# AC servo motor for CNC feed axes

**Who and why**
- Buyers are builders of CNC lathes and mills. They fit these motors in series and keep a few as spares.
- A stopped axis stops the machine, so a spare must bolt and plug straight in.

**Performance**
- 2.5 kW: 10 N m continuous at 2,500 rpm, bolted to a steel machine in 40 °C air
- 25 N m peak, 3,000 rpm top speed
- Runs on the customer's drive: three phases, 220 V, 10 A continuous, 25 A peak
- Absolute position, 17 bits, kept through a power cut
- No more than 0.2 N m of cogging, for clean slow cuts

**Must fit**
- 130 mm square flange: pilot 110 h7, four 9 mm holes on a 145 mm circle, M8 screws driven from the motor's side
- Shaft 22 h6, at least 50 mm usable, 6 mm key to DIN 6885, M6 thread in the tip
- Existing cables with round screw-on plugs: four-way power, fifteen-way encoder

**Limits**
- 280 mm behind the mounting face, 135 mm above the shaft axis
- 12.5 kg

**Loads and life**
- 900 N across the shaft, 40 mm out from the mounting face; 300 N along it, either way
- Bearings: 20,000 hours at a mean 600 rpm under those loads

**Surroundings and service**
- Coolant splash and oil mist: IP65
- All touchable metal earthed through the power plug
- Encoder replaceable with the motor still on the machine

**Business**
- 10,000 a year
- Price to machine builders about €260; making cost at most €170
- We have machining, grinding, presses, winding and assembly. Suppliers cover casting, forging, extrusion, moulding, sheet metal, welding, rubber, sintering and coating.

---

## What the ratings ask

10 N m at 2,500 rpm is 2.62 kW at the shaft. The drive offers √3 × 220 V × 10 A = 3.8 kVA, so efficiency times power factor must reach 0.69. The body must fit behind a 130 mm flange, which leaves 65 mm from axis to edge.

The side load sets the bearings. I take it at the middle of the key, 42 mm out. With bearing centres 14.5 and 180 mm behind the mounting face, the front one carries 900 × 222 / 165.5 = 1,210 N and the rear one 310 N.

IP65 rules out vents, so nearly all the heat leaves through the skin and the flange.

## Layout choices

| Choice | Taken | Set aside | Why |
|---|---|---|---|
| Rotor | magnets on the surface | squirrel cage | a cage motor of this power normally has a shaft height of 90 to 100 mm; we have 65 |
| Winding | 12 teeth, one coil each, 8 poles | coils spread over a pole | a spread coil spans 36 mm at mid-slot, a tooth coil about 19, so it needs longer end turns and more copper |
| Body | finned extrusion between two end castings | one deep die casting | 1° of draft over 167 mm is 2.9 mm a side, all to be bored away; the extrusion has none |
| Encoder | bought unit behind the rear bearing, under its own cover | inside the main housing | it could not be changed without opening the motor |

## Torque from 10 A and 220 V

The stator is 122 mm across with a 74 mm bore and a 100 mm stack. Rated torque asks a shear of 10 / (2π × 0.037² × 0.1) = 11.6 kPa at the bore, modest enough for a motor without a fan.

Each coil has 26 turns, and four in series make a phase of 104. With about 0.8 T effective in the gap, the motor gives 3/√2 × 104 × 0.866 × 0.8 × 0.074 × 0.1 = 1.13 N m/A with cold magnets. At 3,000 rpm it generates 1.13/√3 × 314 = 205 V. The turns have little freedom:

- 28 turns would generate 220 V and leave nothing for voltage drop.
- 24 turns would give only 0.95 N m/A with hot magnets, and so need 10.5 A for rated torque.

Two 0.9 mm strands give 1.27 mm². A phase is about 28 m long and 0.38 ohm cold, so the hot winding loses about 166 W at 10 A.

A strand is about 0.98 mm thick over its enamel. The 52 in a coil, each counted as a square, fill 50 of the 59 mm² beside a tooth. A winding trial must show that the last turns still go in.

## Smooth at low speed

Twelve teeth and eight poles cog 24 times a turn, every 15°. Two rings of magnets staggered by 7.5° oppose each other's main cogging. A tab in each rotor sheet lies 3.75° from the middle of a pole, so turning half the sheets over gives the stagger from one die. That serves the cost aim.

The magnets are 5 mm thick in the middle. At 3,000 rpm each pulls outward with 0.034 kg × 0.033 m × 314² = 110 N. Glue holds them at only 0.1 MPa, backed by a wound aramid band 0.5 mm thick. Over the band the rotor is 72 mm, which leaves a 1 mm gap.

## Shaft and bearings

The 22 mm shaft end rules out a 20 mm bearing bore in front. A 6205 is fixed between shoulders and circlips, so it takes thrust both ways. A 6204 slides in the rear shield against a 90 N wave washer, which leaves the shaft free to grow.

With 390 N of thrust and preload, the front bearing's equivalent load is about 1.35 kN. (14 / 1.35)³ = 1,100 million turns, or 31,000 hours at 600 rpm. A thinner 6005, at about 11.5 kN, would give 17,000.

Bending is highest by the front bearing: 49 N m on the 24.4 mm grinding relief is 34 MPa, before notch effects. At the sharper, 23.9 mm circlip groove it is 33 MPa, or about 100 with a notch factor of 3. C45 stands about 250 in fatigue, so it suits, and it hardens under the seal lip. Peak torque presses the key at 2,270 N / (34 × 2.5 mm) = 27 MPa.

## Keeping the stator tight in a hot housing

Aluminium outgrows steel by 11 × 10⁻⁶ × 122 × 85 = 0.11 mm when the housing is 85 K warmer. The seat is therefore 0.16 mm tight, 0.13 at least. Heated to 150 °C, the housing opens by 0.36 mm and the stator drops in.

## Room for the mounting screws

The holes lie 72.5 mm from the axis. The housing is a cross with arms 84 mm wide, and its tube is 64.5 mm in radius in the corners. A 13 mm M8 head clears it by 1.5 mm, and the corners stay open to the rear for a straight key.

## Pieces and processes

| Piece | Material | Process | What it asks of the shape |
|---|---|---|---|
| Housing | 6063-T6 | extruded, anodised, bored, milled, tapped | one section throughout; screw ports in it |
| Flange, rear shield, encoder cover, power block | A380 | die-cast, machined, painted | draft, thin ribbed walls, stock on seats |
| Shaft | C45 | turned, milled, hardened, ground | reliefs at the ground shoulders |
| Stator and rotor sheets | M400-50A, 0.5 mm | stamped, bonded | 200 of each |
| End formers | PPS-GF40 | moulded | one shape for both ends |
| Slot liners, wedges | PPS | drawn profiles, cut | constant section |
| Balance rings | brass C360 | turned, drilled | non-magnetic beside the magnets |
| Gaskets | HNBR | die-cut | flat |
| Labels | PET film | die-cut | flat |

At 10,000 a year, dies for castings and sheets are shared over enough motors to beat machining from solid.

Liners, wedges and formers keep 220 V off the housing, and the winding's hottest place is put at 144 °C. PET is good for about 130 °C in the long run, and PA6 would be near its own limit. So all three are of PPS, which stands over 155 °C but costs more; the heat test must confirm it.

Bought: bearings, circlips, wave washer, seal, encoder and its plug, sockets, magnets, wire, aramid cord, O-rings, grommet, key, pin, earth lug and screws. The seal is FKM because its lip runs at an estimated 123 °C.

## Cables and sealing

Three 1.5 mm² leads run from the power socket through a hollow block and a grommet to the winding. The earth lead has its own screw on bare housing metal. Machined faces stay unpainted, to carry earth from piece to piece. Anodising would insulate the power block's four feet, so the housing is milled bare under each, 0.2 mm deep.

Seven wires join the encoder's keyed plug to its socket. They hang in a loop behind the encoder, so the cover can be drawn back and unplugged.

The block and cover gaskets are 1 mm thick. Metal stops hold them at 0.8 mm, so screw torque cannot crush them; the block's feet are 1 mm long, to reach the floor of the bare spots. Gaskets and O-rings are HNBR, because the housing runs at about 105 °C and NBR's usual limit is about 100 °C. Renew the gaskets whenever a joint is opened. Liquid sealant closes the two housing joints.

## Assembly and service

1. Bond the stator sheets, fit liners and formers, wind, slide in the wedges, varnish.
2. Shrink the housing over the stator; pin it.
3. Build the rotor, balance it, press on the rear bearing and the flange with its bearing.
4. Guide the rotor in; screw on flange and shield.
5. Fit earth lug, block and power socket.
6. Fit and phase the encoder, then its cover and socket.

To change an encoder, take out four cover screws, the plug, two wing screws and one central screw. The new one must be phased to the rotor.

## Check against the brief

| Target | Verdict |
|---|---|
| 10 N m at 2,500 rpm on 10 A, in 40 °C air | to be tested: hot magnets give an estimated 0.95 × 26/24 = 1.03 N m/A, which asks 9.7 A; at 10 A that leaves 0.3 N m for friction and iron loss, which the test must show to be enough; if not, the next row's cure applies. At 10 A the winding is estimated at 136 °C, 144 at its hottest |
| 25 N m on 25 A | to be tested, and perhaps missed when hot: 1.03 N m/A gives 25.7 N m, less what saturation, friction and iron loss take, which together may be more than the 0.7 to spare. Work them out first; if they are, it takes samarium-cobalt magnets, which fade less when hot, and a longer stack |
| 3,000 rpm on 220 V | to be tested; 205 V generated, about 225 V needed at rated torque, so 3,000 rpm comes only below rated torque; how far below is to be worked out |
| 17-bit absolute position | met by the encoder, provided that the customer's cable carries the backup battery, which buyers have yet to confirm |
| Cogging 0.2 N m | to be tested |
| Flange, pilot, holes, screw access | met: 130 mm square, pilot 109.965 to 110 mm, four 9 mm holes on 145 mm, 1.5 mm beside an M8 head |
| Shaft 22 h6, 50 mm usable, key, M6 | met: 21.987 to 22 mm across, 57.5 mm usable |
| Existing cable plugs | four-way and fifteen-way sockets fitted; mating to be tested, pin order and data format to be checked against the customer's drive |
| 280 mm long, 135 mm high | met: 251 and 120.3 mm |
| 12.5 kg | 11.6 kg estimated; to be weighed |
| 900 N, 300 N, 20,000 h | 31,000 h by fatigue; the grease's life near 105 °C is to be worked out and tested, and the order must name grease and seals for that heat |
| IP65 | to be tested |
| Earthing | path provided for the fixed pieces, resistance to be tested, above all at the power block, which is earthed only through its four feet and their screws; the shaft has only its greased bearings, so an earthing brush must be added |
| Encoder change on the machine | met for access; phasing with the axis coupled is to be tested |
| €170 | not costed, so every piece must be priced before release; served by the extruded housing, single rotor die, shared former and die castings |

Weak spots that remain open:

- **Hot skin.** At about 105 °C the housing burns a hand. The machine needs a guard round the motor that still lets air past the fins; a mounting sheet in each box must tell the machine builder so. It isn't written yet, and buyers haven't been asked about the guard. The warning label is printed with the hot-surface sign, for whoever takes the guard off to change the encoder.
- **Front bearing seat.** It is 0.02 mm tight cold, but 85 K of heat opens it by 0.039 mm. The circlip still holds the bearing endways, but the outer ring may creep. The seat needs retaining compound or a steel liner.
- **Encoder.** It runs at an estimated 106 °C, so it is a 120 °C grade; an 85 °C unit would not do.
- **Continuous full speed.** At 2,500 rpm under full side load and thrust, the front bearing's life falls to about 7,400 hours. Ask buyers whether any axis runs so; that would take a 6305.

If the peak still falls short of 25 N m, would a little less do?

design.py (build123d, millimetres) builds the pieces and their assembly, and ends with product, the parts list, where each made piece names the folder of its shop programs. Its other words: bodies: what moves as one, the first standing still; joins: how the copies of a body hold; joints: a tree, each at 0 in the pose drawn; flexible: thin and springy; cables: drawn only; order: each copy with the way it comes from, and how far; show: about six seconds of the product at work; in_place: wound, tied or threaded where it sits; yearly: how many are made in a year; spec: the ratings, loads, sizes and flows of such a product; drives: what moves each axis; tools: tool points with their payload; tolerances: datums, sizes and fits that matter, by piece. Part 1 of 2:

FILE: design.py
"""AC servo motor, 130 frame: 2.5 kW, 10 N m, 2,500 rpm, 12 teeth and 8 poles.

Round pieces are built about their own z, which points to the rear of the motor; their y points up.
Names that end in _X are places along the motor, from the mounting face.
"""
import math

from build123d import *


# ---- Mounting face: the standard 130 servo frame (pilot 110 h7, 4 x 9 on a 145 circle, shaft 22 h6)
FRAME = 130
HALF = FRAME / 2
PILOT_D, PILOT_H = 109.98, 5
MOUNT_PCD, MOUNT_HOLE = 145, 9
OUTPUT_D, OUTPUT_TIP_X = 21.99, -64.5
KEY_B, KEY_L, KEY_DEPTH, KEY_SETBACK = 6, 40, 3.5, 2.5  # DIN 6885 A in a P9 keyway, on the far side

# ---- Lengths of the body
FLANGE_T, HOUSING_L, SHIELD_T, COVER_L = 14, 167, 14, 55.2
GASKET_T, GASKET_SET = 1, 0.8  # free, and squeezed until metal meets metal
SHIELD_X = FLANGE_T + HOUSING_L
SHIELD_END_X = SHIELD_X + SHIELD_T
COVER_X = SHIELD_END_X + GASKET_SET

# ---- Shop sizes
STOCK = 0.5  # left on castings where they are machined
DRAFT, CORE_DRAFT, RIB_DRAFT = 1.5, 4, 5
LEAD_IN = 0.5
EDGE_BREAK = 0.3  # on the cut edges of flange and shield that a hand meets; cut, but not drawn
SPIGOT_PLAY, TIGHT = 0.08, 0.02
REGISTER_PLAY = 0.02  # of flange and shield in the housing, which centre the rotor
PITCH = {3: 0.5, 4: 0.7, 6: 1.0}
TAP_DRILL = {3: 2.5, 4: 3.3, 6: 5.0}
CLEARANCE = {3: 3.4, 4: 4.5, 6: 6.6}
DRILL_POINT = 140

# ---- Screws that hold flange and shield to the housing, ISO 4762 M6 x 20
TIE_AT = (34, 56.7)
TIE_M, TIE_L, TIE_THREAD = 6, 20, 15
TIE_CBORE_D, TIE_CBORE_DEPTH = 11, 6.5

# ---- Bearings (bore, outside, width) and what holds them
FRONT_BEARING, FRONT_BEARING_X = (25, 52, 15), 7  # 6205 2RS C3
REAR_BEARING, REAR_BEARING_X = (20, 47, 14), 173  # 6204 2RS C3
FRONT_BEARING_SEAT = FRONT_BEARING[1] - TIGHT  # N7
RING_RADIAL, BEARING_EDGE, BALL_PLAY = 4.3, 1, 0.03
SEAL, SEAL_X, LIP_SQUEEZE = (25, 47, 7), -3, 0.2
BORE_CLIP_GROOVE, BORE_CLIP_SLOT, BORE_CLIP_T = 55, 2.15, 2  # DIN 472 52 x 2
SHAFT_CLIP_GROOVE, SHAFT_CLIP_SLOT, SHAFT_CLIP_T = 23.9, 1.3, 1.2  # DIN 471 25 x 1.2
WAVE_OD, WAVE_ID, WAVE_T, WAVE_HIGH = 46.6, 39.2, 0.6, 2.2  # 3.9 high when free; pressed to this height it gives 90 N

# ---- Flange
FLANGE_CORNER = 8
RECESS_D, RECESS_FLOOR, NOSE_D = 100, 0.5, 63
FRONT_RIB_W, FRONT_RIB_H = 4.5, 3.8
FLANGE_WEB = 3
FLANGE_HUB_D, FLANGE_HUB_END, FLANGE_WAIST_D = 60, 28.5, 44
FLANGE_POCKET_D = 118
SPIGOT_L = 4
INNER_RIB_W, INNER_RIBS = 3, 8
CORNER_WALL, MOUNT_BOSS, CORNER_POCKET_FROM = 2.5, 15, 20  # the pocket in the back of each corner
TIE_CORE_AT, TIE_CORE_D = (23.5, 60.8), 3.6

# ---- Housing
ARM = 42  # half the width of an arm of the cross
TUBE_R, GROOVE_FLOOR_R = 64.5, 63.5
SIDE_BAND, FIN_T, FIN_AT, EDGE_FIN_T = 27, 2, (17, 22, 27.5, 33.5), 3
SHALLOW_GROOVE = 4  # the two grooves beside a screw port
TOP_GROOVES, TOP_GROOVE_W, TOP_GROOVE_DEPTH = (25.5, 31, 36.5), 3, 3.5
RELIEF_GROOVES, RELIEF_GROOVE_W, RELIEF_GROOVE_DEPTHS = (51, 55.5, 60), 2.4, (3, 1.5)
PROFILE_EDGE_R = 0.6
FRONT_SEAT_D, STATOR_SEAT_D, REAR_SEAT_D = 122.5, 121.84, 120.5  # the stator's seat stays tight in a hot housing
LEAD_HOLE_D, LEAD_HOLE_X = 20, 161
GROMMET_D, GROMMET_BARB_D, GROMMET_BORE, GROMMET_LIP = 25, 22, 15, 2
EARTH_X, EARTH_ANGLE = 143, 62  # the earth screw, and the way that its lug points
EARTH_SPOT_D, EARTH_SPOT_L, EARTH_SPOT_DEPTH = 10, 12, 0.2  # the lug's bare seat; those of the power block's feet are as deep
PIN_D, PIN_L, PIN_X = 4, 6, 86  # ISO 2338, clocks the stator from below

# ---- Stator
SHEET_T, SHEETS = 0.5, 200
STACK_L = SHEET_T * SHEETS
STACK_X = 36
STACK_END_X = STACK_X + STACK_L
STATOR_D, STATOR_BORE, TEETH = 122, 74, 12
TOOTH_W, SHOE_BACK, SLOT_FLOOR, SLOT_MOUTH, SLOT_R = 13, 39.5, 53, 3, 0.8
NOTCH_W, NOTCH_DEPTH, NOTCH_R = 4.1, 2.3, 0.3
PEG_PCD, PEG_HOLE, PEG_L, PEG_ANGLE = 114, 3, 3, 30
PEG_W, PEG_T, PEG_DRAFT, PEG_TIP_R = 2.8, 2, 1, 0.8  # wide along their circle, slim along the radius
LINER_T, LINER_L, LINER_LIP = 0.5, 106, 2.2
WEDGE_PLAY, WEDGE_REACH = 0.3, 53.5
FORMER_D, FORMER_BORE, FORMER_WALL = 120, 74.6, 2
SADDLE_H, SADDLE_R = 5, 2
OUTER_CHEEK, INNER_CHEEK = (22, 12), (16, 9)  # width, height
COIL_FROM, COIL_TO, COIL_GAP = 40.6, 52.3, 0.4

# ---- Rotor
POLES, STAGGER = 8, 7.5
CORE_D, CORE_BORE = 61, 36
SPACER_W, SPACER_H = 1.6, 1.2  # ribs between the magnets
TAB_W, TAB_H = 4.9, 2
MAGNET_T, MAGNET_EDGE, MAGNET_L, MAGNET_PLAY = 5, 1.6, 49.8, 0.1
BAND_T = 0.5
BALANCE_D, BALANCE_BORE, BALANCE_T, BALANCE_PCD, BALANCE_HOLE = 70, 35.97, 6, 56, 4

# ---- Shaft
STEP_X, TRACK_D, TRACK_NOSE = -7, 24.96, 23.5
SEAT_OVER = 0.01  # k5 in both bearings
FRONT_SHOULDER_D, CORE_SEAT_D, COLLAR_D, COLLAR_L, REAR_SHOULDER_D, NECK_D = 31, 36.04, 39.5, 4, 27, 16
STUB_D, STUB_L = 7.99, 14
RELIEF_W, RELIEF_DEPTH = 2, 0.3
DRIVE_GROOVE_W, DRIVE_GROOVE_DEPTH = 5, 2.4
TIP_THREAD, TIP_DRILLED, STUB_THREAD, STUB_DRILLED = 22, 26, 11.5, 14

# ---- Rear shield
RELIEF_CORNER = 49  # where the flat of a corner relief meets an arm
SHIELD_WEB, SHIELD_POCKET_D = 3.5, 116
SHIELD_HUB_D, SHIELD_HUB_END, SHIELD_RELIEF_D, SHIELD_HOLE = 56, -10, 39, 20
REAR_SLIDE_PLAY = 0.02
COVER_SEAT_D, COVER_SPIGOT_L, COVER_SPIGOT_BORE = 91, 6, 85
ARM_CORE_AT, ARM_CORE_L, ARM_CORE_W = (21.8, 60), 9.5, 4.5
WING_PCD, WING_PAD_D, WING_THREAD, WING_DRILLED = 46, 8, 6, 7.5
COVER_BOSS_D, COVER_BOSS_END, COVER_THREAD, COVER_DRILLED = 8, 0, 10.5, 12

# ---- Encoder cover
CUP_D, CUP_END_D, CUP_WALL = 97.4, 93, 3
RIB_L = 49.2
RIB_REACH, RIB_WIDTH = (51, 49), (33.5, 31.8)  # at the mouth, at the rear
COVER_BAND, COVER_FINS, COVER_FIN_T, COVER_FIN_DRAFT = 26.6, (18.5, 24.8, 30.8), 2, 0.7
COVER_BOSS_FROM = 23
COVER_SCREW_AT = (27.5, 45)
COVER_LEAD_D, COVER_LEAD_L = 7, 33  # cored start of each screw hole
CHANNEL_W, CHANNEL_TOP, VAULT_W, VAULT_TOP, STEP_WALL = 41, 55.5, 25, 62, 4  # the hollow under the pad and the top step
COVER_STOP_W = 4.5  # four ribs inside, which the shield's spigot meets
PAD_W, PAD_TOP = 47, 67
PAD_THREAD, PAD_DRILLED = 7.5, 9

# ---- Power block, sockets and gaskets
BLOCK_W, BLOCK_H, BLOCK_CORNER, BLOCK_EDGE, BLOCK_DRAFT = 48, 29.5, 3, 1.8, 1
BLOCK_WALL, BLOCK_BOSS_D, BLOCK_FOOT_D = 3, 10, 6.4  # four feet stand through the gasket
BLOCK_FOOT_L, FOOT_SPOT_D = GASKET_SET + EARTH_SPOT_DEPTH, 7  # each foot stands on a spot of the housing that is milled bare
SOCKET_SEAT_D = 35
O_RING, O_RING_GROOVE = (37, 1.5), (2.1, 1.2)  # bore and cord; width and depth, for a squeeze of 20 %
POWER_X, SIGNAL_X = 156, 221
SOCKET_W, SOCKET_T, SOCKET_CORNER, SOCKET_SCREWS = 44, 3, 3, 34
SOCKET_NECK_D, SOCKET_MOUTH_D, SOCKET_PITCH, SOCKET_THREAD_DEPTH = 35.5, 32.5, 2.3, 1.1
SOCKET_TAIL_D, SOCKET_TAIL_L, INSERT_D, INSERT_TOP = 34, 6, 30, 8
INSERT_RIB_D, INSERT_RIB = 32, (0, 2)  # keeps an insert in its shell
POWER_SHELL = dict(thread_d=38, height=25, turns=5, collar=4)
SIGNAL_SHELL = dict(thread_d=37, height=26, turns=8, collar=0)
POWER_PIN_D, POWER_PIN_TIP, POWER_PIN_PCD = 3.6, 23.5, 12.6
SIGNAL_PIN_D, SIGNAL_PIN_TIP, SIGNAL_PIN_RINGS = 1.6, 21, ((5, 11), (10, 22))
CUP_END = -11  # solder cups under a socket
GASKET_FOOT_HOLE, BLOCK_GASKET_HOLE = 6.6, 37
BLOCK_Z = HALF + GASKET_SET
POWER_Z, SIGNAL_Z = BLOCK_Z + BLOCK_H, PAD_TOP
WASHER_T = 1  # captive on each pan head screw
LUG_T, LUG_W, LUG_HOLE, LUG_REACH = 1.6, 8, 4.3, 14
BARREL_D, BARREL_BORE, BARREL_L = 4.2, 2.6, 7

# ---- Encoder
ENCODER_X = SHIELD_END_X + COVER_SPIGOT_L
ENCODER_D, ENCODER_L, ENCODER_BASE = 37, 26.5, (2, 11)
ENCODER_HUB_D, ENCODER_HUB_L, ENCODER_BORE = 12, 20, 8
WING_T, DISC_D, DISC_AT, BOARD_AT, BOARD_T = 0.4, 30, 13, 17, 1.2
PLUG_SIZE, PLUG_AT, PLUG_SEAT, PLUG_PITCH = (12, 3.5, 9), -10.5, 20.5, 1.5

# ---- Labels, drawn without their print (length, width, place)
LABEL_T, LABEL_CORNER = 0.2, 1
RATING_PLATE, WARNING_LABEL, SEAL_STICKER = (31, 44, 47), (40, 24, 99), (8, 15, 190)


# ======================================================================== helpers
def tan(degrees):
    return math.tan(math.radians(degrees))


def turn(point, degrees):
    c, s = math.cos(math.radians(degrees)), math.sin(math.radians(degrees))
    return (point[0] * c - point[1] * s, point[0] * s + point[1] * c)


def pinwheel(point):
    return [turn(point, 90 * k) for k in range(4)]


def circle_of(count, diameter, start=0):
    return [turn((diameter / 2, 0), start + 360 * k / count) for k in range(count)]


def outline(points, plane=Plane.XY):
    """A face through (u, v) corners; a third number rounds that corner."""
    with BuildSketch(plane) as face:
        with BuildLine():
            Polyline(*[p[:2] for p in points], close=True)
        make_face()
        for p in points:
            if len(p) > 2:
                fillet(face.vertices().sort_by_distance((*p[:2], 0))[0], p[2])
    return face.sketch


def half_section(points):
    """The (radius, z) section of a round feature."""
    return outline(points, Plane.XZ)


def ring_section(bore, outside, z0, z1):
    return half_section([(bore / 2, z0), (outside / 2, z0), (outside / 2, z1), (bore / 2, z1)])


def tapped_hole(size, thread, drilled):
    """A blind tapped hole down from z = 0, with its countersink and drill point."""
    r, core = size / 2, TAP_DRILL[size] / 2
    with BuildPart() as hole:
        revolve(half_section([(0, 0), (r + 0.3, 0), (r, -0.3), (r, -thread), (core, -thread), (core, -drilled), (0, -drilled - core / tan(DRILL_POINT / 2))]), Axis.Z)
    return hole.part


def core_pin(diameter, length, draft=CORE_DRAFT):
    """A tapered pin of a die, down from z = 0."""
    r = diameter / 2
    with BuildPart() as pin:
        revolve(half_section([(0, 0), (r, 0), (r - length * tan(draft), -length, min(0.8, r / 3)), (0, -length)]), Axis.Z)
    return pin.part


def radial_rib(r0, r1, width, root, top):
    """A drafted rib along x with rounded edges; width is that of its top."""
    way, flare = math.copysign(1, top - root), abs(top - root) * tan(RIB_DRAFT)
    w, foot = width / 2, width / 2 + flare
    side = [(foot + 1.2, root - way), (foot + 1.2, root - way / 20), (foot, root - way / 20, 1), (w, top, 0.8)]
    with BuildPart() as rib:
        extrude(outline(side + [(-p[0], *p[1:]) for p in reversed(side)], Plane.YZ.offset(r0)), r1 - r0, dir=(1, 0, 0))
    return rib.part


def o_ring_groove():
    """Under a socket's flange, down from z = 0."""
    (bore, _), (width, depth) = O_RING, O_RING_GROOVE
    with BuildPart() as groove:
        revolve(ring_section(bore, bore + 2 * width, -depth, 0), Axis.Z)
    return groove.part


TIES = pinwheel(TIE_AT)
LIGHTENERS = pinwheel((-TIE_AT[0], TIE_AT[1]))
MOUNTS = circle_of(4, MOUNT_PCD, 45)
COVER_SCREWS = pinwheel(COVER_SCREW_AT)
WING_SCREWS = circle_of(2, WING_PCD)
SOCKET_HOLES = pinwheel((SOCKET_SCREWS / 2, SOCKET_SCREWS / 2))
PEGS = circle_of(4, PEG_PCD, PEG_ANGLE)
POWER_PINS = circle_of(4, POWER_PIN_PCD)
SIGNAL_PINS = [p for count, pcd in SIGNAL_PIN_RINGS for p in circle_of(count, pcd, 90)]
BEARING_END_X = FRONT_BEARING_X + FRONT_BEARING[2]


# ======================================================================== flange
def corner_cores():
    """The pocket that runs round the mounting boss in the back of a corner, and a cored hole beside the housing screw."""
    wall, near, far, r = HALF - CORNER_WALL, MOUNTS[0][0] - MOUNT_BOSS / 2, MOUNTS[0][0] + MOUNT_BOSS / 2, 1.5
    pocket = [(wall, CORNER_POCKET_FROM, r), (wall, wall, FLANGE_CORNER - CORNER_WALL), (near - 1, wall, r), (near - 4, near + 5, r), (near + 0.5, near + 1.5, r),
              (near + 0.5, far, MOUNT_BOSS / 2 - 1), (far, far, MOUNT_BOSS / 2), (far, near, MOUNT_BOSS / 3), (near + 2.5, near, r)]
    with BuildPart() as cores:
        extrude(outline(pocket, Plane.XY.offset(FLANGE_T + STOCK)), FLANGE_T - FLANGE_WEB + STOCK, dir=(0, 0, -1), taper=3)
        with Locations((*TIE_CORE_AT, FLANGE_T + STOCK)):
            add(core_pin(TIE_CORE_D, FLANGE_T - FLANGE_WEB - STOCK, 3))
    return cores.part


def flange_casting():
    """As it leaves the die; z = 0 is the mounting face."""
    back, floor = FLANGE_T + STOCK, RECESS_FLOOR + FLANGE_WEB
    spigot_r, spigot_end, hub_end = FRONT_SEAT_D / 2 + STOCK, FLANGE_T + SPIGOT_L + STOCK, FLANGE_HUB_END + STOCK
    seal_r, seat_r, waist_r = SEAL[1] / 2 - 0.2, FRONT_BEARING[1] / 2 - 0.2, FLANGE_WAIST_D / 2 - STOCK
    pilot_r, seal_floor = PILOT_D / 2 + 0.3, SEAL_X + SEAL[2] - STOCK
    with BuildPart() as casting:
        with BuildSketch(Plane.XY.offset(back)):
            RectangleRounded(FRAME, FRAME, FLANGE_CORNER)
        extrude(amount=-back - STOCK)
        draft(casting.faces().sort_by(Axis.X)[-1], Plane.XY.offset(back), -DRAFT)  # runs on round all four sides
        # pilot, spigot and bearing hub
        revolve(half_section([(0, -PILOT_H), (pilot_r, -PILOT_H), (pilot_r + 0.3, 0), (0, 0)]), Axis.Z)
        revolve(half_section([(0, FLANGE_T), (spigot_r, FLANGE_T), (spigot_r - 0.25, spigot_end), (0, spigot_end)]), Axis.Z)
        revolve(half_section([(FLANGE_HUB_D / 2 + 0.8, floor, 0.8), (FLANGE_POCKET_D / 2 - 0.7, floor, 1), (FLANGE_POCKET_D / 2, spigot_end), (FLANGE_HUB_D / 2 + 0.4, spigot_end)]), Axis.Z, mode=Mode.SUBTRACT)
        revolve(half_section([(0, spigot_end), (FLANGE_HUB_D / 2 + 0.4, spigot_end), (FLANGE_HUB_D / 2, hub_end), (0, hub_end)]), Axis.Z)
        # recess round the nose
        revolve(half_section([(NOSE_D / 2 - 1.5, -PILOT_H - 1), (NOSE_D / 2 - 1.5, -PILOT_H), (NOSE_D / 2, -PILOT_H, 0.8), (NOSE_D / 2 + 0.4, RECESS_FLOOR, 0.8), (RECESS_D / 2 - 0.5, RECESS_FLOOR, 1),
                              (RECESS_D / 2, -PILOT_H, 0.8), (RECESS_D / 2 + 1.5, -PILOT_H), (RECESS_D / 2 + 1.5, -PILOT_H - 1)]), Axis.Z, mode=Mode.SUBTRACT)
        with PolarLocations(0, 4, 45):
            add(radial_rib(NOSE_D / 2 - 1, RECESS_D / 2 + 1, FRONT_RIB_W, RECESS_FLOOR, RECESS_FLOOR - FRONT_RIB_H))
        with PolarLocations(0, INNER_RIBS, 180 / INNER_RIBS):
            add(radial_rib(FLANGE_HUB_D / 2 - 1, FLANGE_POCKET_D / 2 + 1, INNER_RIB_W, floor, FLANGE_T))
        # cored seats of seal and bearing
        revolve(half_section([(0, -PILOT_H), (seal_r, -PILOT_H), (seal_r - 0.45, seal_floor), (waist_r - 0.3, seal_floor), (waist_r, FRONT_BEARING_X + STOCK),
                              (seat_r - 0.75, FRONT_BEARING_X + STOCK), (seat_r, hub_end), (0, hub_end)]), Axis.Z, mode=Mode.SUBTRACT)
        # cored holes keep the corners light
        with Locations(*[(*p, back) for p in MOUNTS], *[Location((*p, -STOCK), (180, 0, 0)) for p in MOUNTS]):
            add(core_pin(MOUNT_HOLE - 0.5, FLANGE_T / 2 - STOCK, 3), mode=Mode.SUBTRACT)
        with Locations(*[(*p, back) for p in TIES]):
            add(core_pin(CLEARANCE[TIE_M] - 0.6, FLANGE_T - TIE_CBORE_DEPTH - 0.5), mode=Mode.SUBTRACT)
        with Locations(*[Location((*p, -STOCK), (180, 0, 0)) for p in TIES]):
            add(core_pin(TIE_CBORE_D - 0.6, TIE_CBORE_DEPTH), mode=Mode.SUBTRACT)
        with PolarLocations(0, 4):
            add(corner_cores(), mode=Mode.SUBTRACT)
    return casting.part


def make_flange():
    spigot_r, spigot_end = (FRONT_SEAT_D - REGISTER_PLAY) / 2, FLANGE_T + SPIGOT_L
    seal_r, seat_r, c = SEAL[1] / 2, FRONT_BEARING_SEAT / 2, LEAD_IN
    with BuildPart() as flange:
        add(flange_casting())
        # mounting face and pilot
        revolve(half_section([(PILOT_D / 2 - c, -PILOT_H), (PILOT_D / 2, c - PILOT_H), (PILOT_D / 2, 0), (FRAME, 0), (FRAME, -PILOT_H)]), Axis.Z, mode=Mode.SUBTRACT)
        # joint face and spigot
        revolve(half_section([(FRAME, FLANGE_T), (spigot_r, FLANGE_T), (spigot_r, spigot_end - c), (spigot_r - c, spigot_end), (FLANGE_POCKET_D / 2 - 1, spigot_end),
                              (FLANGE_POCKET_D / 2 - 1, spigot_end + 1), (FRAME, spigot_end + 1)]), Axis.Z, mode=Mode.SUBTRACT)
        # seal seat, bearing seat, circlip groove and the end of the hub
        revolve(half_section([(0, -PILOT_H), (seal_r + c, -PILOT_H), (seal_r, -PILOT_H + 1.4), (seal_r, SEAL_X + SEAL[2]), (FLANGE_WAIST_D / 2, SEAL_X + SEAL[2]),
                              (FLANGE_WAIST_D / 2, FRONT_BEARING_X), (seat_r, FRONT_BEARING_X), (seat_r, FLANGE_HUB_END - 0.8), (seat_r + 0.8, FLANGE_HUB_END),
                              (FLANGE_HUB_D, FLANGE_HUB_END), (FLANGE_HUB_D, FLANGE_HUB_END + 1), (0, FLANGE_HUB_END + 1)]), Axis.Z, mode=Mode.SUBTRACT)
        revolve(ring_section(0, BORE_CLIP_GROOVE, BEARING_END_X, BEARING_END_X + BORE_CLIP_SLOT), Axis.Z, mode=Mode.SUBTRACT)
        with Locations(*[Location((*p, 0), (180, 0, 0)) for p in MOUNTS]):
            CounterSinkHole(MOUNT_HOLE / 2, MOUNT_HOLE / 2 + c, FLANGE_T, 90)
        with Locations(*[Location((*p, 0), (180, 0, 0)) for p in TIES]):
            CounterBoreHole(CLEARANCE[TIE_M] / 2, TIE_CBORE_D / 2, TIE_CBORE_DEPTH, FLANGE_T)
    return flange.part


# ======================================================================== housing
def side_grooves():
    """(middle, width) of the five grooves on one half of a side."""
    starts = [SIDE_BAND / 2] + [f + FIN_T / 2 for f in FIN_AT]
    ends = [f - FIN_T / 2 for f in FIN_AT] + [ARM - EDGE_FIN_T]
    return [((a + b) / 2, b - a) for a, b in zip(starts, ends)]


def housing_profile(bore):
    """The extruded section; the half that lies below and behind repeats the other."""
    grooves = []  # middle of the mouth, width, depth, direction
    for k, (middle, width) in enumerate(side_grooves()):
        deep = HALF - (math.sqrt((GROOVE_FLOOR_R + width / 2) ** 2 - middle**2) - width / 2)
        grooves.append(((-HALF, -middle), width, deep, 0))
        grooves.append(((-HALF, middle), width, deep if k < 3 else SHALLOW_GROOVE, 0))
    for side in (-1, 1):
        grooves += [((side * at, HALF), TOP_GROOVE_W, TOP_GROOVE_DEPTH, 90) for at in TOP_GROOVES]
        grooves += [((side * ARM, at), RELIEF_GROOVE_W, RELIEF_GROOVE_DEPTHS[0], 0) for at in RELIEF_GROOVES]
    grooves += [((-at, ARM), RELIEF_GROOVE_W, RELIEF_GROOVE_DEPTHS[1], 90) for at in RELIEF_GROOVES]
    with BuildSketch() as profile:
        Rectangle(FRAME, 2 * ARM)
        Rectangle(2 * ARM, FRAME)
        Circle(TUBE_R)
        for mouth, width, depth, direction in grooves:
            with Locations(mouth, turn(mouth, 180)):
                SlotOverall(2 * depth, width, rotation=direction, mode=Mode.SUBTRACT)
        tips = [v for v in profile.vertices() if abs(max(abs(v.X), abs(v.Y)) - HALF) < 1e-6]
        fillet(tips, PROFILE_EDGE_R)
        Circle(bore / 2, mode=Mode.SUBTRACT)
        with Locations(*TIES):
            Circle(TAP_DRILL[TIE_M] / 2, mode=Mode.SUBTRACT)
    return profile.sketch


def housing_bore():
    """(radius, z) along the bore, from the front."""
    start, shoulder, c = STACK_X - FLANGE_T, STACK_END_X - FLANGE_T, 0.3
    return [(FRONT_SEAT_D / 2 + c, 0), (FRONT_SEAT_D / 2, c), (FRONT_SEAT_D / 2, start - 1.5), (STATOR_SEAT_D / 2, start - 0.5), (STATOR_SEAT_D / 2, shoulder),
            (REAR_SEAT_D / 2, shoulder), (REAR_SEAT_D / 2, HOUSING_L - LEAD_IN), (REAR_SEAT_D / 2 + LEAD_IN, HOUSING_L)]


def make_housing():
    top = Plane((0, HALF, -FLANGE_T), x_dir=(0, 0, 1), z_dir=(0, 1, 0))  # x is the place along the motor
    wall = HALF - REAR_SEAT_D / 2 + 5
    with BuildPart() as housing:
        extrude(housing_profile(REAR_SEAT_D - 2), HOUSING_L)
        revolve(half_section([(0, 0), *housing_bore(), (0, HOUSING_L)]), Axis.Z, mode=Mode.SUBTRACT)
        with Locations(*[Location((*p, 0), (180, 0, 0)) for p in TIES], *[(*p, HOUSING_L) for p in TIES]):
            CounterSinkHole(TIE_M / 2, TIE_M / 2 + 0.3, TIE_THREAD, 90)
        # under the power block: its screws, the way for the leads, and the earth point
        with Locations(top):
            with Locations(*[(POWER_X + u, v) for u, v in SOCKET_HOLES]):
                CounterSinkHole(2, 2.3 + EARTH_SPOT_DEPTH, wall, 90)
            with Locations((LEAD_HOLE_X, 0)):
                CounterSinkHole(LEAD_HOLE_D / 2, LEAD_HOLE_D / 2 + LEAD_IN, wall, 90)
            with Locations((EARTH_X, 0)):
                Hole(2, wall)
        with BuildSketch(top):
            with Locations(Location((EARTH_X, 0), EARTH_ANGLE)):
                SlotCenterPoint((EARTH_SPOT_L / 2, 0), (0, 0), EARTH_SPOT_D)
            with Locations(*[(POWER_X + u, v) for u, v in SOCKET_HOLES]):
                Circle(FOOT_SPOT_D / 2)
        extrude(amount=-EARTH_SPOT_DEPTH, mode=Mode.SUBTRACT)
        with Locations(Plane((0, -HALF, PIN_X - FLANGE_T), z_dir=(0, -1, 0))):
            CounterSinkHole((PIN_D - TIGHT) / 2, PIN_D / 2 + 0.3, wall, 90)
    return housing.part


# ======================================================================== rear shield
WAVE_SEAT = REAR_BEARING_X + REAR_BEARING[2] + WAVE_HIGH - SHIELD_X


def shield_casting():
    """As it leaves the die; z = 0 is the joint with the housing."""
    back, floor = SHIELD_T + STOCK, SHIELD_T - SHIELD_WEB
    spigot_r, spigot_end, hub_end = REAR_SEAT_D / 2 + STOCK, -SPIGOT_L - STOCK, SHIELD_HUB_END - STOCK
    ring_end, seat_r = SHIELD_T + COVER_SPIGOT_L + STOCK, REAR_BEARING[1] / 2 - 0.2
    quarter = [(HALF, -ARM, 2), (HALF, ARM, 2), (RELIEF_CORNER, ARM, 4), (ARM, RELIEF_CORNER, 4)]
    cross = [(*turn(p, 90 * k), p[2]) for k in range(4) for p in quarter]
    with BuildPart() as casting:
        extrude(outline(cross, Plane.XY.offset(-STOCK)), back + STOCK, taper=DRAFT)
        # spigot, pocket and bearing hub
        revolve(half_section([(0, 0), (0, spigot_end), (spigot_r - 0.25, spigot_end), (spigot_r, 0)]), Axis.Z)
        revolve(half_section([(SHIELD_HUB_D / 2 + 0.3, spigot_end), (SHIELD_POCKET_D / 2, spigot_end), (SHIELD_POCKET_D / 2 - 0.7, floor, 1.5), (SHIELD_HUB_D / 2 + 1, floor, 1.5)]), Axis.Z, mode=Mode.SUBTRACT)
        revolve(half_section([(0, spigot_end), (0, hub_end), (SHIELD_HUB_D / 2, hub_end), (SHIELD_HUB_D / 2 + 0.3, spigot_end)]), Axis.Z)
        with PolarLocations(0, INNER_RIBS):
            add(radial_rib(SHIELD_HUB_D / 2 - 1, SHIELD_POCKET_D / 2 + 1, INNER_RIB_W, floor, 0))
        with BuildSketch(Plane.XY.offset(floor + 1)):
            for p in COVER_SCREWS:
                SlotCenterPoint(Vector(p) * 1.03, p, COVER_BOSS_D + 1.2)
        extrude(amount=COVER_BOSS_END - floor - 1, taper=3)
        # spigot for the cover, and two pads for the encoder's wing
        revolve(half_section([(COVER_SPIGOT_BORE / 2 - 2, SHIELD_T), (COVER_SEAT_D / 2 + 0.65, SHIELD_T), (COVER_SEAT_D / 2 + 0.3, ring_end), (COVER_SPIGOT_BORE / 2, ring_end),
                              (COVER_SPIGOT_BORE / 2 - 0.5, back, 1), (COVER_SPIGOT_BORE / 2 - 2, back)]), Axis.Z)
        with Locations(*[(*p, SHIELD_T) for p in WING_SCREWS]):
            Cone(WING_PAD_D / 2 + 0.5, WING_PAD_D / 2, ring_end - SHIELD_T, align=(Align.CENTER, Align.CENTER, Align.MIN))
        # cored bearing seat and shaft hole
        revolve(half_section([(0, hub_end), (seat_r, hub_end), (seat_r - 0.7, WAVE_SEAT - STOCK), (SHIELD_RELIEF_D / 2, WAVE_SEAT - STOCK), (SHIELD_RELIEF_D / 2 - 0.4, floor + STOCK, 1),
                              (SHIELD_HOLE / 2 + 0.4, floor + STOCK), (SHIELD_HOLE / 2, back), (0, back)]), Axis.Z, mode=Mode.SUBTRACT)
        # cored holes keep the arms light
        with Locations(*[(*p, back) for p in TIES]):
            add(core_pin(TIE_CBORE_D - 0.6, TIE_CBORE_DEPTH), mode=Mode.SUBTRACT)
        with Locations(*[Location((*p, -STOCK), (180, 0, 0)) for p in TIES]):
            add(core_pin(CLEARANCE[TIE_M] - 0.6, SHIELD_T - TIE_CBORE_DEPTH - 0.5), mode=Mode.SUBTRACT)
        with Locations(*[(*p, back) for p in LIGHTENERS]):
            add(core_pin(TIE_CBORE_D - 1, SHIELD_T - 3, 3), mode=Mode.SUBTRACT)
        with Locations(*[(*p, back) for p in COVER_SCREWS]):
            add(core_pin(TAP_DRILL[4] - 0.3, 9, 3), mode=Mode.SUBTRACT)
        with BuildSketch(Plane.XY.offset(back)):
            with PolarLocations(0, 4):
                with Locations(ARM_CORE_AT, (-ARM_CORE_AT[0], ARM_CORE_AT[1])):
                    SlotOverall(ARM_CORE_L, ARM_CORE_W)
        extrude(amount=3 - SHIELD_T, taper=3, mode=Mode.SUBTRACT)
    return casting.part


def make_rear_shield():
    spigot_r, ring_r, c = (REAR_SEAT_D - REGISTER_PLAY) / 2, (COVER_SEAT_D - SPIGOT_PLAY) / 2, LEAD_IN
    seat_r, ring_end = (REAR_BEARING[1] + REAR_SLIDE_PLAY) / 2, SHIELD_T + COVER_SPIGOT_L
    with BuildPart() as shield:
        add(shield_casting())
        # joint face and spigot
        revolve(half_section([(FRAME, 0), (spigot_r, 0), (spigot_r, c - SPIGOT_L), (spigot_r - c, -SPIGOT_L), (SHIELD_POCKET_D / 2 - 1, -SPIGOT_L),
                              (SHIELD_POCKET_D / 2 - 1, -SPIGOT_L - 1), (FRAME, -SPIGOT_L - 1)]), Axis.Z, mode=Mode.SUBTRACT)
        # bearing seat and the end of the hub
        revolve(half_section([(0, WAVE_SEAT), (seat_r, WAVE_SEAT), (seat_r, SHIELD_HUB_END + 0.8), (seat_r + 0.8, SHIELD_HUB_END), (SHIELD_HUB_D, SHIELD_HUB_END),
                              (SHIELD_HUB_D, SHIELD_HUB_END - 1), (0, SHIELD_HUB_END - 1)]), Axis.Z, mode=Mode.SUBTRACT)
        # rear face, the cover's spigot, and the tops of the pads
        revolve(half_section([(FRAME, SHIELD_T), (ring_r, SHIELD_T), (ring_r, ring_end - c), (ring_r - c, ring_end), (0, ring_end), (0, ring_end + 1), (FRAME, ring_end + 1)]), Axis.Z, mode=Mode.SUBTRACT)
        with Locations(*[(*p, SHIELD_T) for p in TIES]):
            CounterBoreHole(CLEARANCE[TIE_M] / 2, TIE_CBORE_D / 2, TIE_CBORE_DEPTH, SHIELD_T)
        with Locations(*[(*p, SHIELD_T) for p in COVER_SCREWS]):
            add(tapped_hole(4, COVER_THREAD, COVER_DRILLED), mode=Mode.SUBTRACT)
        with Locations(*[(*p, ring_end) for p in WING_SCREWS]):
            add(tapped_hole(3, WING_THREAD, WING_DRILLED), mode=Mode.SUBTRACT)
    return shield.part


# ======================================================================== encoder cover
PAD_AT, COVER_SEAT_L = SIGNAL_X - COVER_X, COVER_SPIGOT_L - GASKET_SET


def pad_plane(height):
    """The top of the socket pad: x runs along the motor, from the socket's centre."""
    return Plane((0, height, PAD_AT), x_dir=(0, 0, 1), z_dir=(0, 1, 0))


def cover_rib(inner, outer, corner):
    """A rib that runs back from the mouth and stands out along +y; inner and outer are its flanks at its rear end."""
    grow = (RIB_L + STOCK) * tan(COVER_FIN_DRAFT)
    mouth = [math.copysign(RIB_WIDTH[0], f) if abs(abs(f) - RIB_WIDTH[1]) < 0.01 else f + way * grow for f, way in ((inner, -1), (outer, 1))]
    with BuildPart() as rib:
        ends = [outline([(a, 30), (b, 30), (b, reach, corner), (a, reach, corner)], Plane.XY.offset(z))
                for (a, b), reach, z in zip((mouth, (inner, outer)), RIB_REACH, (-STOCK, RIB_L))]
        loft(ends, ruled=True)
    return rib.part


def channel_section(z):
    """The hollow under the pad and the top step, which narrows to the rear."""
    inset = (z + STOCK) * tan(DRAFT)
    side, top, vault_side, vault_top, step_side, step_top = (size - inset for size in (CHANNEL_W / 2, CHANNEL_TOP, VAULT_W / 2, VAULT_TOP, RIB_WIDTH[0] - STEP_WALL, RIB_REACH[0] - STEP_WALL))
    roof = [(side, top, 2), (vault_side, top, 2), (vault_side, vault_top, 2)]
    return outline([(side, 20), *roof, *[(-x, y, r) for x, y, r in reversed(roof)], (-side, step_top, 2), (-step_side, step_top, 2), (-step_side, 20)], Plane.XY.offset(z))


def cover_stop():
    """A rib inside the cup, along +x; its end is the floor of the seat."""
    start, end = COVER_SEAT_L - STOCK, COVER_L - CUP_WALL
    with BuildPart() as rib:
        for z in (start, end):
            grow = (z - start) * tan(DRAFT)
            with BuildSketch(Plane.XY.offset(z)):
                with Locations((COVER_SPIGOT_BORE / 2 - grow, 0)):
                    RectangleRounded(6, COVER_STOP_W + 2 * grow, 0.8, align=(Align.MIN, Align.CENTER))
        loft(ruled=True)
    return rib.part


def cover_hollow():
    with BuildPart() as hollow:
        revolve(half_section([(0, -STOCK), (COVER_SEAT_D / 2 - 0.3, -STOCK), (CUP_END_D / 2 - CUP_WALL + 0.2, COVER_L - CUP_WALL, 2), (0, COVER_L - CUP_WALL)]), Axis.Z)
        with PolarLocations(0, 4, 45):
            add(cover_stop(), mode=Mode.SUBTRACT)
        loft([channel_section(-STOCK), channel_section(RIB_L - CUP_WALL)], ruled=True)
    return hollow.part


def cover_casting():
    """As it leaves the die; z = 0 is the mouth. The ribs behind and below repeat those in front."""
    mouth_r, end_r, pad_top = CUP_D / 2, CUP_END_D / 2, PAD_TOP + STOCK
    flare, edge = (RIB_L + STOCK) * tan(BLOCK_DRAFT), RIB_WIDTH[1]
    fins = [COVER_FINS[0]] + [-f for f in COVER_FINS]
    with BuildPart() as casting:
        revolve(half_section([(0, -STOCK), (mouth_r, -STOCK), (end_r, COVER_L, 1), (0, COVER_L)]), Axis.Z)
        # each side and the underside: a band, four fins and a screw boss
        with PolarLocations(0, 3, 90, 270):
            add(cover_rib(-COVER_BAND / 2, COVER_BAND / 2, 0.8))
            for at in fins:
                add(cover_rib(at - COVER_FIN_T / 2, at + COVER_FIN_T / 2, 0.8))
            add(cover_rib(COVER_BOSS_FROM, edge, 2.5))
        # the top: a plain step, and on it the socket pad
        add(cover_rib(-edge, edge, 2))
        plan = [(-STOCK - PAD_AT, -PAD_W / 2 - flare), (RIB_L - PAD_AT, -PAD_W / 2, BLOCK_CORNER), (RIB_L - PAD_AT, PAD_W / 2, BLOCK_CORNER), (-STOCK - PAD_AT, PAD_W / 2 + flare)]
        extrude(outline(plan, pad_plane(40)), pad_top - 40)
        rim = casting.faces().sort_by(Axis.Y)[-1].edges().sort_by(Axis.Z)[1:]
        chamfer(rim, BLOCK_EDGE)
        # hollow, and the way from the pad into it
        add(cover_hollow(), mode=Mode.SUBTRACT)
        with Locations(pad_plane(pad_top)):
            add(core_pin(SOCKET_SEAT_D + 0.2, pad_top - CHANNEL_TOP + 4, 2.8), mode=Mode.SUBTRACT)
            with Locations(*SOCKET_HOLES):
                add(core_pin(3, 7, 3.7), mode=Mode.SUBTRACT)
        with Locations(*[Location((*p, -STOCK), (180, 0, 0)) for p in COVER_SCREWS]):
            add(core_pin(COVER_LEAD_D, COVER_LEAD_L, 1.8), mode=Mode.SUBTRACT)
        with Locations(*[(*p, RIB_L) for p in COVER_SCREWS]):
            add(core_pin(CLEARANCE[4] - 0.3, 12, 2.8), mode=Mode.SUBTRACT)
    return casting.part


def make_encoder_cover():
    r, depth = COVER_SEAT_D / 2, COVER_SEAT_L
    with BuildPart() as cover:
        add(cover_casting())
        split(bisect_by=Plane.XY, keep=Keep.TOP)
        split(bisect_by=pad_plane(PAD_TOP), keep=Keep.BOTTOM)
        revolve(half_section([(0, 0), (r + LEAD_IN, 0), (r, LEAD_IN), (r, depth), (0, depth)]), Axis.Z, mode=Mode.SUBTRACT)
        with Locations(*[(*p, RIB_L) for p in COVER_SCREWS]):
            Hole(CLEARANCE[4] / 2, RIB_L)
        with Locations(pad_plane(PAD_TOP)):
            add(o_ring_groove(), mode=Mode.SUBTRACT)
            with Locations(*SOCKET_HOLES):
                add(tapped_hole(4, PAD_THREAD, PAD_DRILLED), mode=Mode.SUBTRACT)
    return cover.part


# ======================================================================== power block, gaskets, labels
def block_hollow(z):
    """The section of the room inside, which narrows upward."""
    inset = (z + STOCK) * tan(DRAFT)
    wall, boss = BLOCK_W / 2 - BLOCK_WALL + 0.4 - inset, (SOCKET_SCREWS - BLOCK_BOSS_D) / 2 - inset
    quarter = [(wall, -boss, 2.5 - inset), (wall, boss, 2.5 - inset), (boss, boss, BLOCK_BOSS_D / 2 + inset)]
    return outline([(*turn(p, 90 * k), p[2]) for k in range(4) for p in quarter], Plane.XY.offset(z))


def block_casting():
    """As it leaves the die; z = 0 is the land that lies on the gasket."""
    top, ceiling, sole = BLOCK_H + STOCK, BLOCK_H - BLOCK_WALL, -BLOCK_FOOT_L - STOCK
    with BuildPart() as casting:
        with BuildSketch(Plane.XY.offset(-STOCK)):
            RectangleRounded(BLOCK_W, BLOCK_W, BLOCK_CORNER)
        extrude(amount=top + STOCK, taper=BLOCK_DRAFT)
        chamfer(casting.faces().sort_by(Axis.Z)[-1].edges(), BLOCK_EDGE)
        # hollow, with a screw boss in each corner
        loft([block_hollow(-STOCK), block_hollow(ceiling)], ruled=True, mode=Mode.SUBTRACT)
        fillet(casting.faces().filter_by(Plane.XY).sort_by(Axis.Z)[-2].edges(), 0.8)
        with Locations((0, 0, top)):
            add(core_pin(SOCKET_SEAT_D, BLOCK_WALL + 2, 2), mode=Mode.SUBTRACT)
        # feet, and the screw holes cored from both ends
        with Locations(*[(*p, sole) for p in SOCKET_HOLES]):
            Cone(BLOCK_FOOT_D / 2 + 0.3, BLOCK_FOOT_D / 2 + STOCK, BLOCK_FOOT_L, align=(Align.CENTER, Align.CENTER, Align.MIN))
        with Locations(*[Location((*p, sole), (180, 0, 0)) for p in SOCKET_HOLES], *[(*p, top) for p in SOCKET_HOLES]):
            add(core_pin(4.2, 13.5, 2.8), mode=Mode.SUBTRACT)
    return casting.part


def make_power_block():
    with BuildPart() as block:
        add(block_casting())
        split(bisect_by=Plane.XY, keep=Keep.TOP)
        split(bisect_by=Plane.XY.offset(BLOCK_H), keep=Keep.BOTTOM)
        with Locations((0, 0, BLOCK_H)):
            add(o_ring_groove(), mode=Mode.SUBTRACT)
        with Locations(*SOCKET_HOLES):
            Cylinder(BLOCK_FOOT_D / 2, BLOCK_FOOT_L, align=(Align.CENTER, Align.CENTER, Align.MAX))
            Hole(CLEARANCE[4] / 2)
    return block.part


def make_block_gasket():
    with BuildPart() as sheet:
        with BuildSketch():
            RectangleRounded(BLOCK_W, BLOCK_W, BLOCK_CORNER)
            Circle(BLOCK_GASKET_HOLE / 2, mode=Mode.SUBTRACT)
            with Locations(*SOCKET_HOLES):
                Circle(GASKET_FOOT_HOLE / 2, mode=Mode.SUBTRACT)
        extrude(amount=GASKET_T)
    return sheet.part


def make_cover_gasket():
    """Follows the mouth of the encoder cover."""
    with BuildPart() as sheet:
        with BuildSketch():
            Circle(CUP_D / 2)
            with PolarLocations(0, 2, 0, 180):
                RectangleRounded(2 * RIB_WIDTH[0], 2 * RIB_REACH[0], 2.5)
            RectangleRounded(BLOCK_W, PAD_TOP, BLOCK_EDGE, align=(Align.CENTER, Align.MIN))
            Circle(COVER_SEAT_D / 2 + 0.1, mode=Mode.SUBTRACT)
            add(Pos(Z=STOCK) * channel_section(-STOCK), mode=Mode.SUBTRACT)
            with Locations(*COVER_SCREWS):
                Circle(CLEARANCE[4] / 2, mode=Mode.SUBTRACT)
        extrude(amount=GASKET_T)
    return sheet.part


def label(size):
    with BuildPart() as film:
        with BuildSketch():
            RectangleRounded(size[0], size[1], LABEL_CORNER)
        extrude(amount=LABEL_T)
    return film.part


def make_rating_plate():
    return label(RATING_PLATE)


def make_warning_label():
    return label(WARNING_LABEL)


def make_seal_sticker():
    return label(SEAL_STICKER)


# ======================================================================== stator
SLOT_ANGLE = 180 / TEETH  # from a tooth to the middle of the next slot


def slot_side(inset=0.0):
    """Corners of one half of the slot that lies along +x: behind the shoe, at the tooth's root, in the middle of the floor."""
    flank, floor = TOOTH_W / 2 + inset, SLOT_FLOOR - inset
    return [turn((SHOE_BACK + inset, flank), -SLOT_ANGLE), turn((floor, flank), -SLOT_ANGLE), (floor / math.cos(math.radians(SLOT_ANGLE)), 0)]


def slot_corners():
    shoe, root, middle = slot_side()
    lip = (shoe[0] + (-SLOT_MOUTH / 2 - shoe[1]) * tan(SLOT_ANGLE), -SLOT_MOUTH / 2)
    half = [(STATOR_BORE / 2 - 1.5, -SLOT_MOUTH / 2), (*lip, SLOT_R), (*shoe, SLOT_R), (*root, SLOT_R)]
    return half + [(*middle, SLOT_R)] + [(p[0], -p[1], *p[2:]) for p in reversed(half)]


def make_stator_lamination():
    with BuildPart() as sheet:
        with BuildSketch():
            Circle(STATOR_D / 2)
            Circle(STATOR_BORE / 2, mode=Mode.SUBTRACT)
            with PolarLocations(0, TEETH, SLOT_ANGLE):
                add(outline(slot_corners()), mode=Mode.SUBTRACT)
            with PolarLocations(STATOR_D / 2, 4):
                RectangleRounded(2 * NOTCH_DEPTH, NOTCH_W, NOTCH_R, mode=Mode.SUBTRACT)
            with Locations(*PEGS):
                Circle(PEG_HOLE / 2, mode=Mode.SUBTRACT)
        extrude(amount=SHEET_T)
    return sheet.part


def liner_path(inset):
    """Corners of a slot liner from lip to lip, on the line that lies inset from the iron."""
    shoe, root, middle = slot_side(inset)
    half = [turn((SHOE_BACK + inset, TOOTH_W / 2 + LINER_LIP), -SLOT_ANGLE), shoe, root]
    return half + [middle] + [(x, -y) for x, y in reversed(half)]


def make_slot_liner():
    faces = [[p if k in (0, 6) else (*p, SLOT_R - inset) for k, p in enumerate(liner_path(inset))] for inset in (0, LINER_T)]
    with BuildPart() as liner:
        extrude(outline(faces[0] + faces[1][::-1]), LINER_L, dir=(0, 0, 1))
    return liner.part


def make_slot_wedge():
    """Its wings shut the mouth of a slot, and its blade keeps the two phases in the slot apart."""
    under, over, tip, side = SHOE_BACK + LINER_T, SHOE_BACK + 2 * LINER_T, TOOTH_W / 2 + LINER_T + WEDGE_PLAY, -LINER_T / 2
    slope = math.cos(math.radians(SLOT_ANGLE))
    half = [turn((under, tip), -SLOT_ANGLE), turn((over, tip), -SLOT_ANGLE), (over / slope + side * tan(SLOT_ANGLE), side), (WEDGE_REACH, side)]
    with BuildPart() as wedge:
        extrude(outline([(under / slope, 0), *half, *[(x, -y) for x, y in reversed(half)]]), LINER_L, dir=(0, 0, 1))
    return wedge.part


def former_peg():
    """Down from z = 0. Its ends centre and clock the former; its flats, toward +x and -x, leave room for shrinking and for growth in the heat."""
    with BuildPart() as peg:
        with BuildSketch():
            SlotOverall(PEG_W, PEG_T, rotation=90)
        extrude(amount=-PEG_L, taper=PEG_DRAFT)
        fillet(peg.faces().sort_by(Axis.Z)[0].edges(), PEG_TIP_R)
    return peg.part


def make_end_former():
    """Insulates one end of the stack; z = 0 lies on the iron."""
    saddle = [(-TOOTH_W / 2, 0), (TOOTH_W / 2, 0), (TOOTH_W / 2, SADDLE_H, SADDLE_R), (-TOOTH_W / 2, SADDLE_H, SADDLE_R)]
    with BuildPart() as tooth:
        extrude(outline(saddle, Plane.YZ.offset(SHOE_BACK - 0.5)), SLOT_FLOOR - SHOE_BACK + 1, dir=(1, 0, 0))
        for (width, height), at in ((OUTER_CHEEK, SLOT_FLOOR + FORMER_WALL / 2), (INNER_CHEEK, SHOE_BACK - FORMER_WALL / 2)):
            with BuildSketch():
                with Locations((at, 0)):
                    RectangleRounded(FORMER_WALL, width, 0.5)
            extrude(amount=height, taper=1)
        with BuildSketch():
            with Locations(((SHOE_BACK + SLOT_FLOOR) / 2, 0)):
                RectangleRounded(SLOT_FLOOR - SHOE_BACK, TOOTH_W - 2 * FORMER_WALL, 1)
        hollow = extrude(amount=SADDLE_H - FORMER_WALL, taper=3, mode=Mode.PRIVATE)
    with BuildPart() as former:
        with BuildSketch():
            Circle(FORMER_D / 2)
            Circle(FORMER_BORE / 2, mode=Mode.SUBTRACT)
            with PolarLocations(0, TEETH, SLOT_ANGLE):
                add(outline(slot_corners()), mode=Mode.SUBTRACT)
        extrude(amount=FORMER_WALL)
        with PolarLocations(0, TEETH):
            add(tooth.part)
            add(hollow, mode=Mode.SUBTRACT)
        with PolarLocations(PEG_PCD / 2, len(PEGS), PEG_ANGLE):
            add(former_peg())
    return former.part


def coil_build(radius):
    """How thick the winding lies on its tooth at that distance from the axis."""
    return radius * tan(SLOT_ANGLE) - COIL_GAP - TOOTH_W / 2 - LINER_T


def make_coil():
    """26 turns on the tooth that lies along +x, drawn as the room that they fill."""
    width, length = TOOTH_W + 2 * LINER_T, STACK_L + 2 * SADDLE_H
    with BuildPart() as coil:
        for radius in (COIL_FROM, COIL_TO):
            build = coil_build(radius)
            with BuildSketch(Plane.YZ.offset(radius)):
                RectangleRounded(width + 2 * build, length + 2 * build, SADDLE_R + build)
        loft(ruled=True)
        with BuildSketch(Plane.YZ):
            RectangleRounded(width, length, SADDLE_R)
        extrude(amount=SLOT_FLOOR, mode=Mode.SUBTRACT)
    return coil.part


# ======================================================================== rotor
POLE_OFFSET = STAGGER / 2  # from the tab to the middle of a magnet

def make_rotor_lamination():
    with BuildPart() as sheet:
        with BuildSketch():
            Circle(CORE_D / 2)
            with PolarLocations(CORE_D / 2, POLES, POLE_OFFSET + 180 / POLES):
                RectangleRounded(2 * SPACER_H, SPACER_W, 0.3)
            Circle(CORE_BORE / 2, mode=Mode.SUBTRACT)
            with Locations((CORE_BORE / 2, 0)):
                RectangleRounded(2 * TAB_H, TAB_W, 0.3)
        extrude(amount=SHEET_T)
    return sheet.part


def make_magnet():
    r, aside = CORE_D / 2, SPACER_W / 2 + MAGNET_PLAY
    foot, edge = (turn((math.sqrt(radius**2 - aside**2), -aside), 180 / POLES) for radius in (r, r + MAGNET_EDGE))
    with BuildPart() as magnet:
        with BuildSketch():
            with BuildLine():
                ThreePointArc(foot, (r, 0), (foot[0], -foot[1]))
                Line((foot[0], -foot[1]), (edge[0], -edge[1]))
                ThreePointArc((edge[0], -edge[1]), (r + MAGNET_T, 0), edge)
                Line(edge, foot)
            make_face()
        extrude(amount=MAGNET_L / 2, both=True)
    return magnet.part


def make_magnet_band():
    bore = CORE_D + 2 * MAGNET_T
    with BuildPart() as band:
        revolve(ring_section(bore, bore + 2 * BAND_T, 0, STACK_L), Axis.Z)
    return band.part


def make_balance_ring():
    with BuildPart() as ring:
        revolve(ring_section(BALANCE_BORE, BALANCE_D, 0, BALANCE_T), Axis.Z)
        chamfer(ring.edges().filter_by(GeomType.CIRCLE), LEAD_IN)
        with PolarLocations(BALANCE_PCD / 2, POLES):
            Hole(BALANCE_HOLE / 2)
    return ring.part


CORE_SEAT_X, COLLAR_X = STACK_X - BALANCE_T, STACK_END_X + BALANCE_T
REAR_SEAT_END_X = REAR_BEARING_X + REAR_BEARING[2] + 1
REAR_TIP_X = ENCODER_X + STUB_L
KEY_X = OUTPUT_TIP_X + KEY_SETBACK + KEY_L / 2
FRONT_JOURNAL_D, REAR_JOURNAL_D = FRONT_BEARING[0] + SEAT_OVER, REAR_BEARING[0] + SEAT_OVER
DRIVE_GROOVE = (CORE_SEAT_X - 3, STACK_END_X + 1)  # centres of its round ends
# grooves as (floor diameter, from, width): the circlip's, then a grinding relief at each shoulder
SHAFT_GROOVES = [(SHAFT_CLIP_GROOVE, FRONT_BEARING_X - SHAFT_CLIP_SLOT, SHAFT_CLIP_SLOT),
                 (FRONT_BEARING[0] - 2 * RELIEF_DEPTH, BEARING_END_X - RELIEF_W, RELIEF_W),
                 (CORE_BORE - 2 * RELIEF_DEPTH, COLLAR_X - RELIEF_W, RELIEF_W),
                 (REAR_BEARING[0] - 2 * RELIEF_DEPTH, REAR_BEARING_X, RELIEF_W)]


def shaft_contour(stock=0.0):
    """(diameter, place) from tip to tip; stock is what grinding takes off a diameter."""
    c = LEAD_IN
    out, track, front, core, rear, stub = (d + stock for d in (OUTPUT_D, TRACK_D, FRONT_JOURNAL_D, CORE_SEAT_D, REAR_JOURNAL_D, STUB_D))
    return [(OUTPUT_D - 2, OUTPUT_TIP_X), (out, OUTPUT_TIP_X + 1 + stock / 2), (out, STEP_X), (TRACK_NOSE, STEP_X), (track, STEP_X + 2 + 1.4 * stock), (track, FRONT_BEARING_X - SHAFT_CLIP_SLOT),
            (front, FRONT_BEARING_X), (front, BEARING_END_X), (FRONT_SHOULDER_D - 2 * c, BEARING_END_X), (FRONT_SHOULDER_D, BEARING_END_X + c), (FRONT_SHOULDER_D, CORE_SEAT_X - 2),
            (CORE_SEAT_D - 1, CORE_SEAT_X - 2), (core, CORE_SEAT_X - 0.5 + 1.5 * stock), (core, COLLAR_X), (COLLAR_D, COLLAR_X), (COLLAR_D, COLLAR_X + COLLAR_L - c), (COLLAR_D - 2 * c, COLLAR_X + COLLAR_L),
            (REAR_SHOULDER_D, COLLAR_X + COLLAR_L), (REAR_SHOULDER_D, REAR_BEARING_X - c), (REAR_SHOULDER_D - 2 * c, REAR_BEARING_X), (rear, REAR_BEARING_X),
            (rear, REAR_SEAT_END_X - 0.8 - stock / 2), (REAR_JOURNAL_D - 1.6, REAR_SEAT_END_X), (NECK_D, REAR_SEAT_END_X), (NECK_D, ENCODER_X - 1.5), (NECK_D - 2 * c, ENCODER_X - 1),
            (stub, ENCODER_X - 1), (stub, REAR_TIP_X - c - stock / 2), (STUB_D - 2 * c, REAR_TIP_X)]


def make_shaft():
    """z = 0 lies in the mounting face."""
    with BuildPart() as shaft:
        revolve(half_section([(0, OUTPUT_TIP_X), *[(d / 2, z) for d, z in shaft_contour()], (0, REAR_TIP_X)]), Axis.Z)
        for floor, start, width in SHAFT_GROOVES:
            revolve(ring_section(floor, 2 * COLLAR_D, start, start + width), Axis.Z, mode=Mode.SUBTRACT)
        with Locations(Location((0, 0, OUTPUT_TIP_X), (180, 0, 0))):
            add(tapped_hole(6, TIP_THREAD, TIP_DRILLED), mode=Mode.SUBTRACT)
        with Locations((0, 0, REAR_TIP_X)):
            add(tapped_hole(4, STUB_THREAD, STUB_DRILLED), mode=Mode.SUBTRACT)
        # keyway of the output, and the groove that drives the rotor sheets
        with BuildSketch(Plane.YZ.offset(OUTPUT_D / 2 - KEY_DEPTH)):
            with Locations((0, KEY_X)):
                SlotOverall(KEY_L, KEY_B - TIGHT, rotation=90)
        extrude(amount=KEY_B, mode=Mode.SUBTRACT)
        with BuildSketch(Plane.YZ.offset(CORE_BORE / 2 - DRIVE_GROOVE_DEPTH)):
            with Locations((0, sum(DRIVE_GROOVE) / 2)):
                SlotCenterToCenter(DRIVE_GROOVE[1] - DRIVE_GROOVE[0], DRIVE_GROOVE_W, rotation=90)
        extrude(amount=DRIVE_GROOVE_W, mode=Mode.SUBTRACT)
    return shaft.part


# ======================================================================== bought parts
def ball_track(size):
    """Radius of the balls' circle, and of a ball."""
    bore, outside, _ = size
    return (bore + outside) / 4, 0.15 * (outside - bore)


def inner_ring(size):
    (bore, _, width), (pitch_r, ball_r) = size, ball_track(size)
    with BuildPart() as ring:
        revolve(ring_section(bore, bore + 2 * RING_RADIAL, 0, width), Axis.Z)
        chamfer(ring.edges().filter_by(GeomType.CIRCLE).group_by(SortBy.RADIUS)[0], BEARING_EDGE)
        with Locations((0, 0, width / 2)):
            Torus(pitch_r, ball_r + BALL_PLAY, mode=Mode.SUBTRACT)
    return ring.part


def outer_ring(size):
    """With both seals, and its balls drawn as the ring that they sweep."""
    (bore, outside, width), (pitch_r, ball_r) = size, ball_track(size)
    land = outside - 2 * RING_RADIAL
    with BuildPart() as ring:
        revolve(ring_section(land, outside, 0, width), Axis.Z)
        chamfer(ring.edges().filter_by(GeomType.CIRCLE).group_by(SortBy.RADIUS)[-1], BEARING_EDGE)
        for z in (0.3, width - 1.8):
            revolve(ring_section(bore + 2 * RING_RADIAL + 0.2, land, z, z + 1.5), Axis.Z)
        with Locations((0, 0, width / 2)):
            Torus(pitch_r, ball_r)
    return ring.part
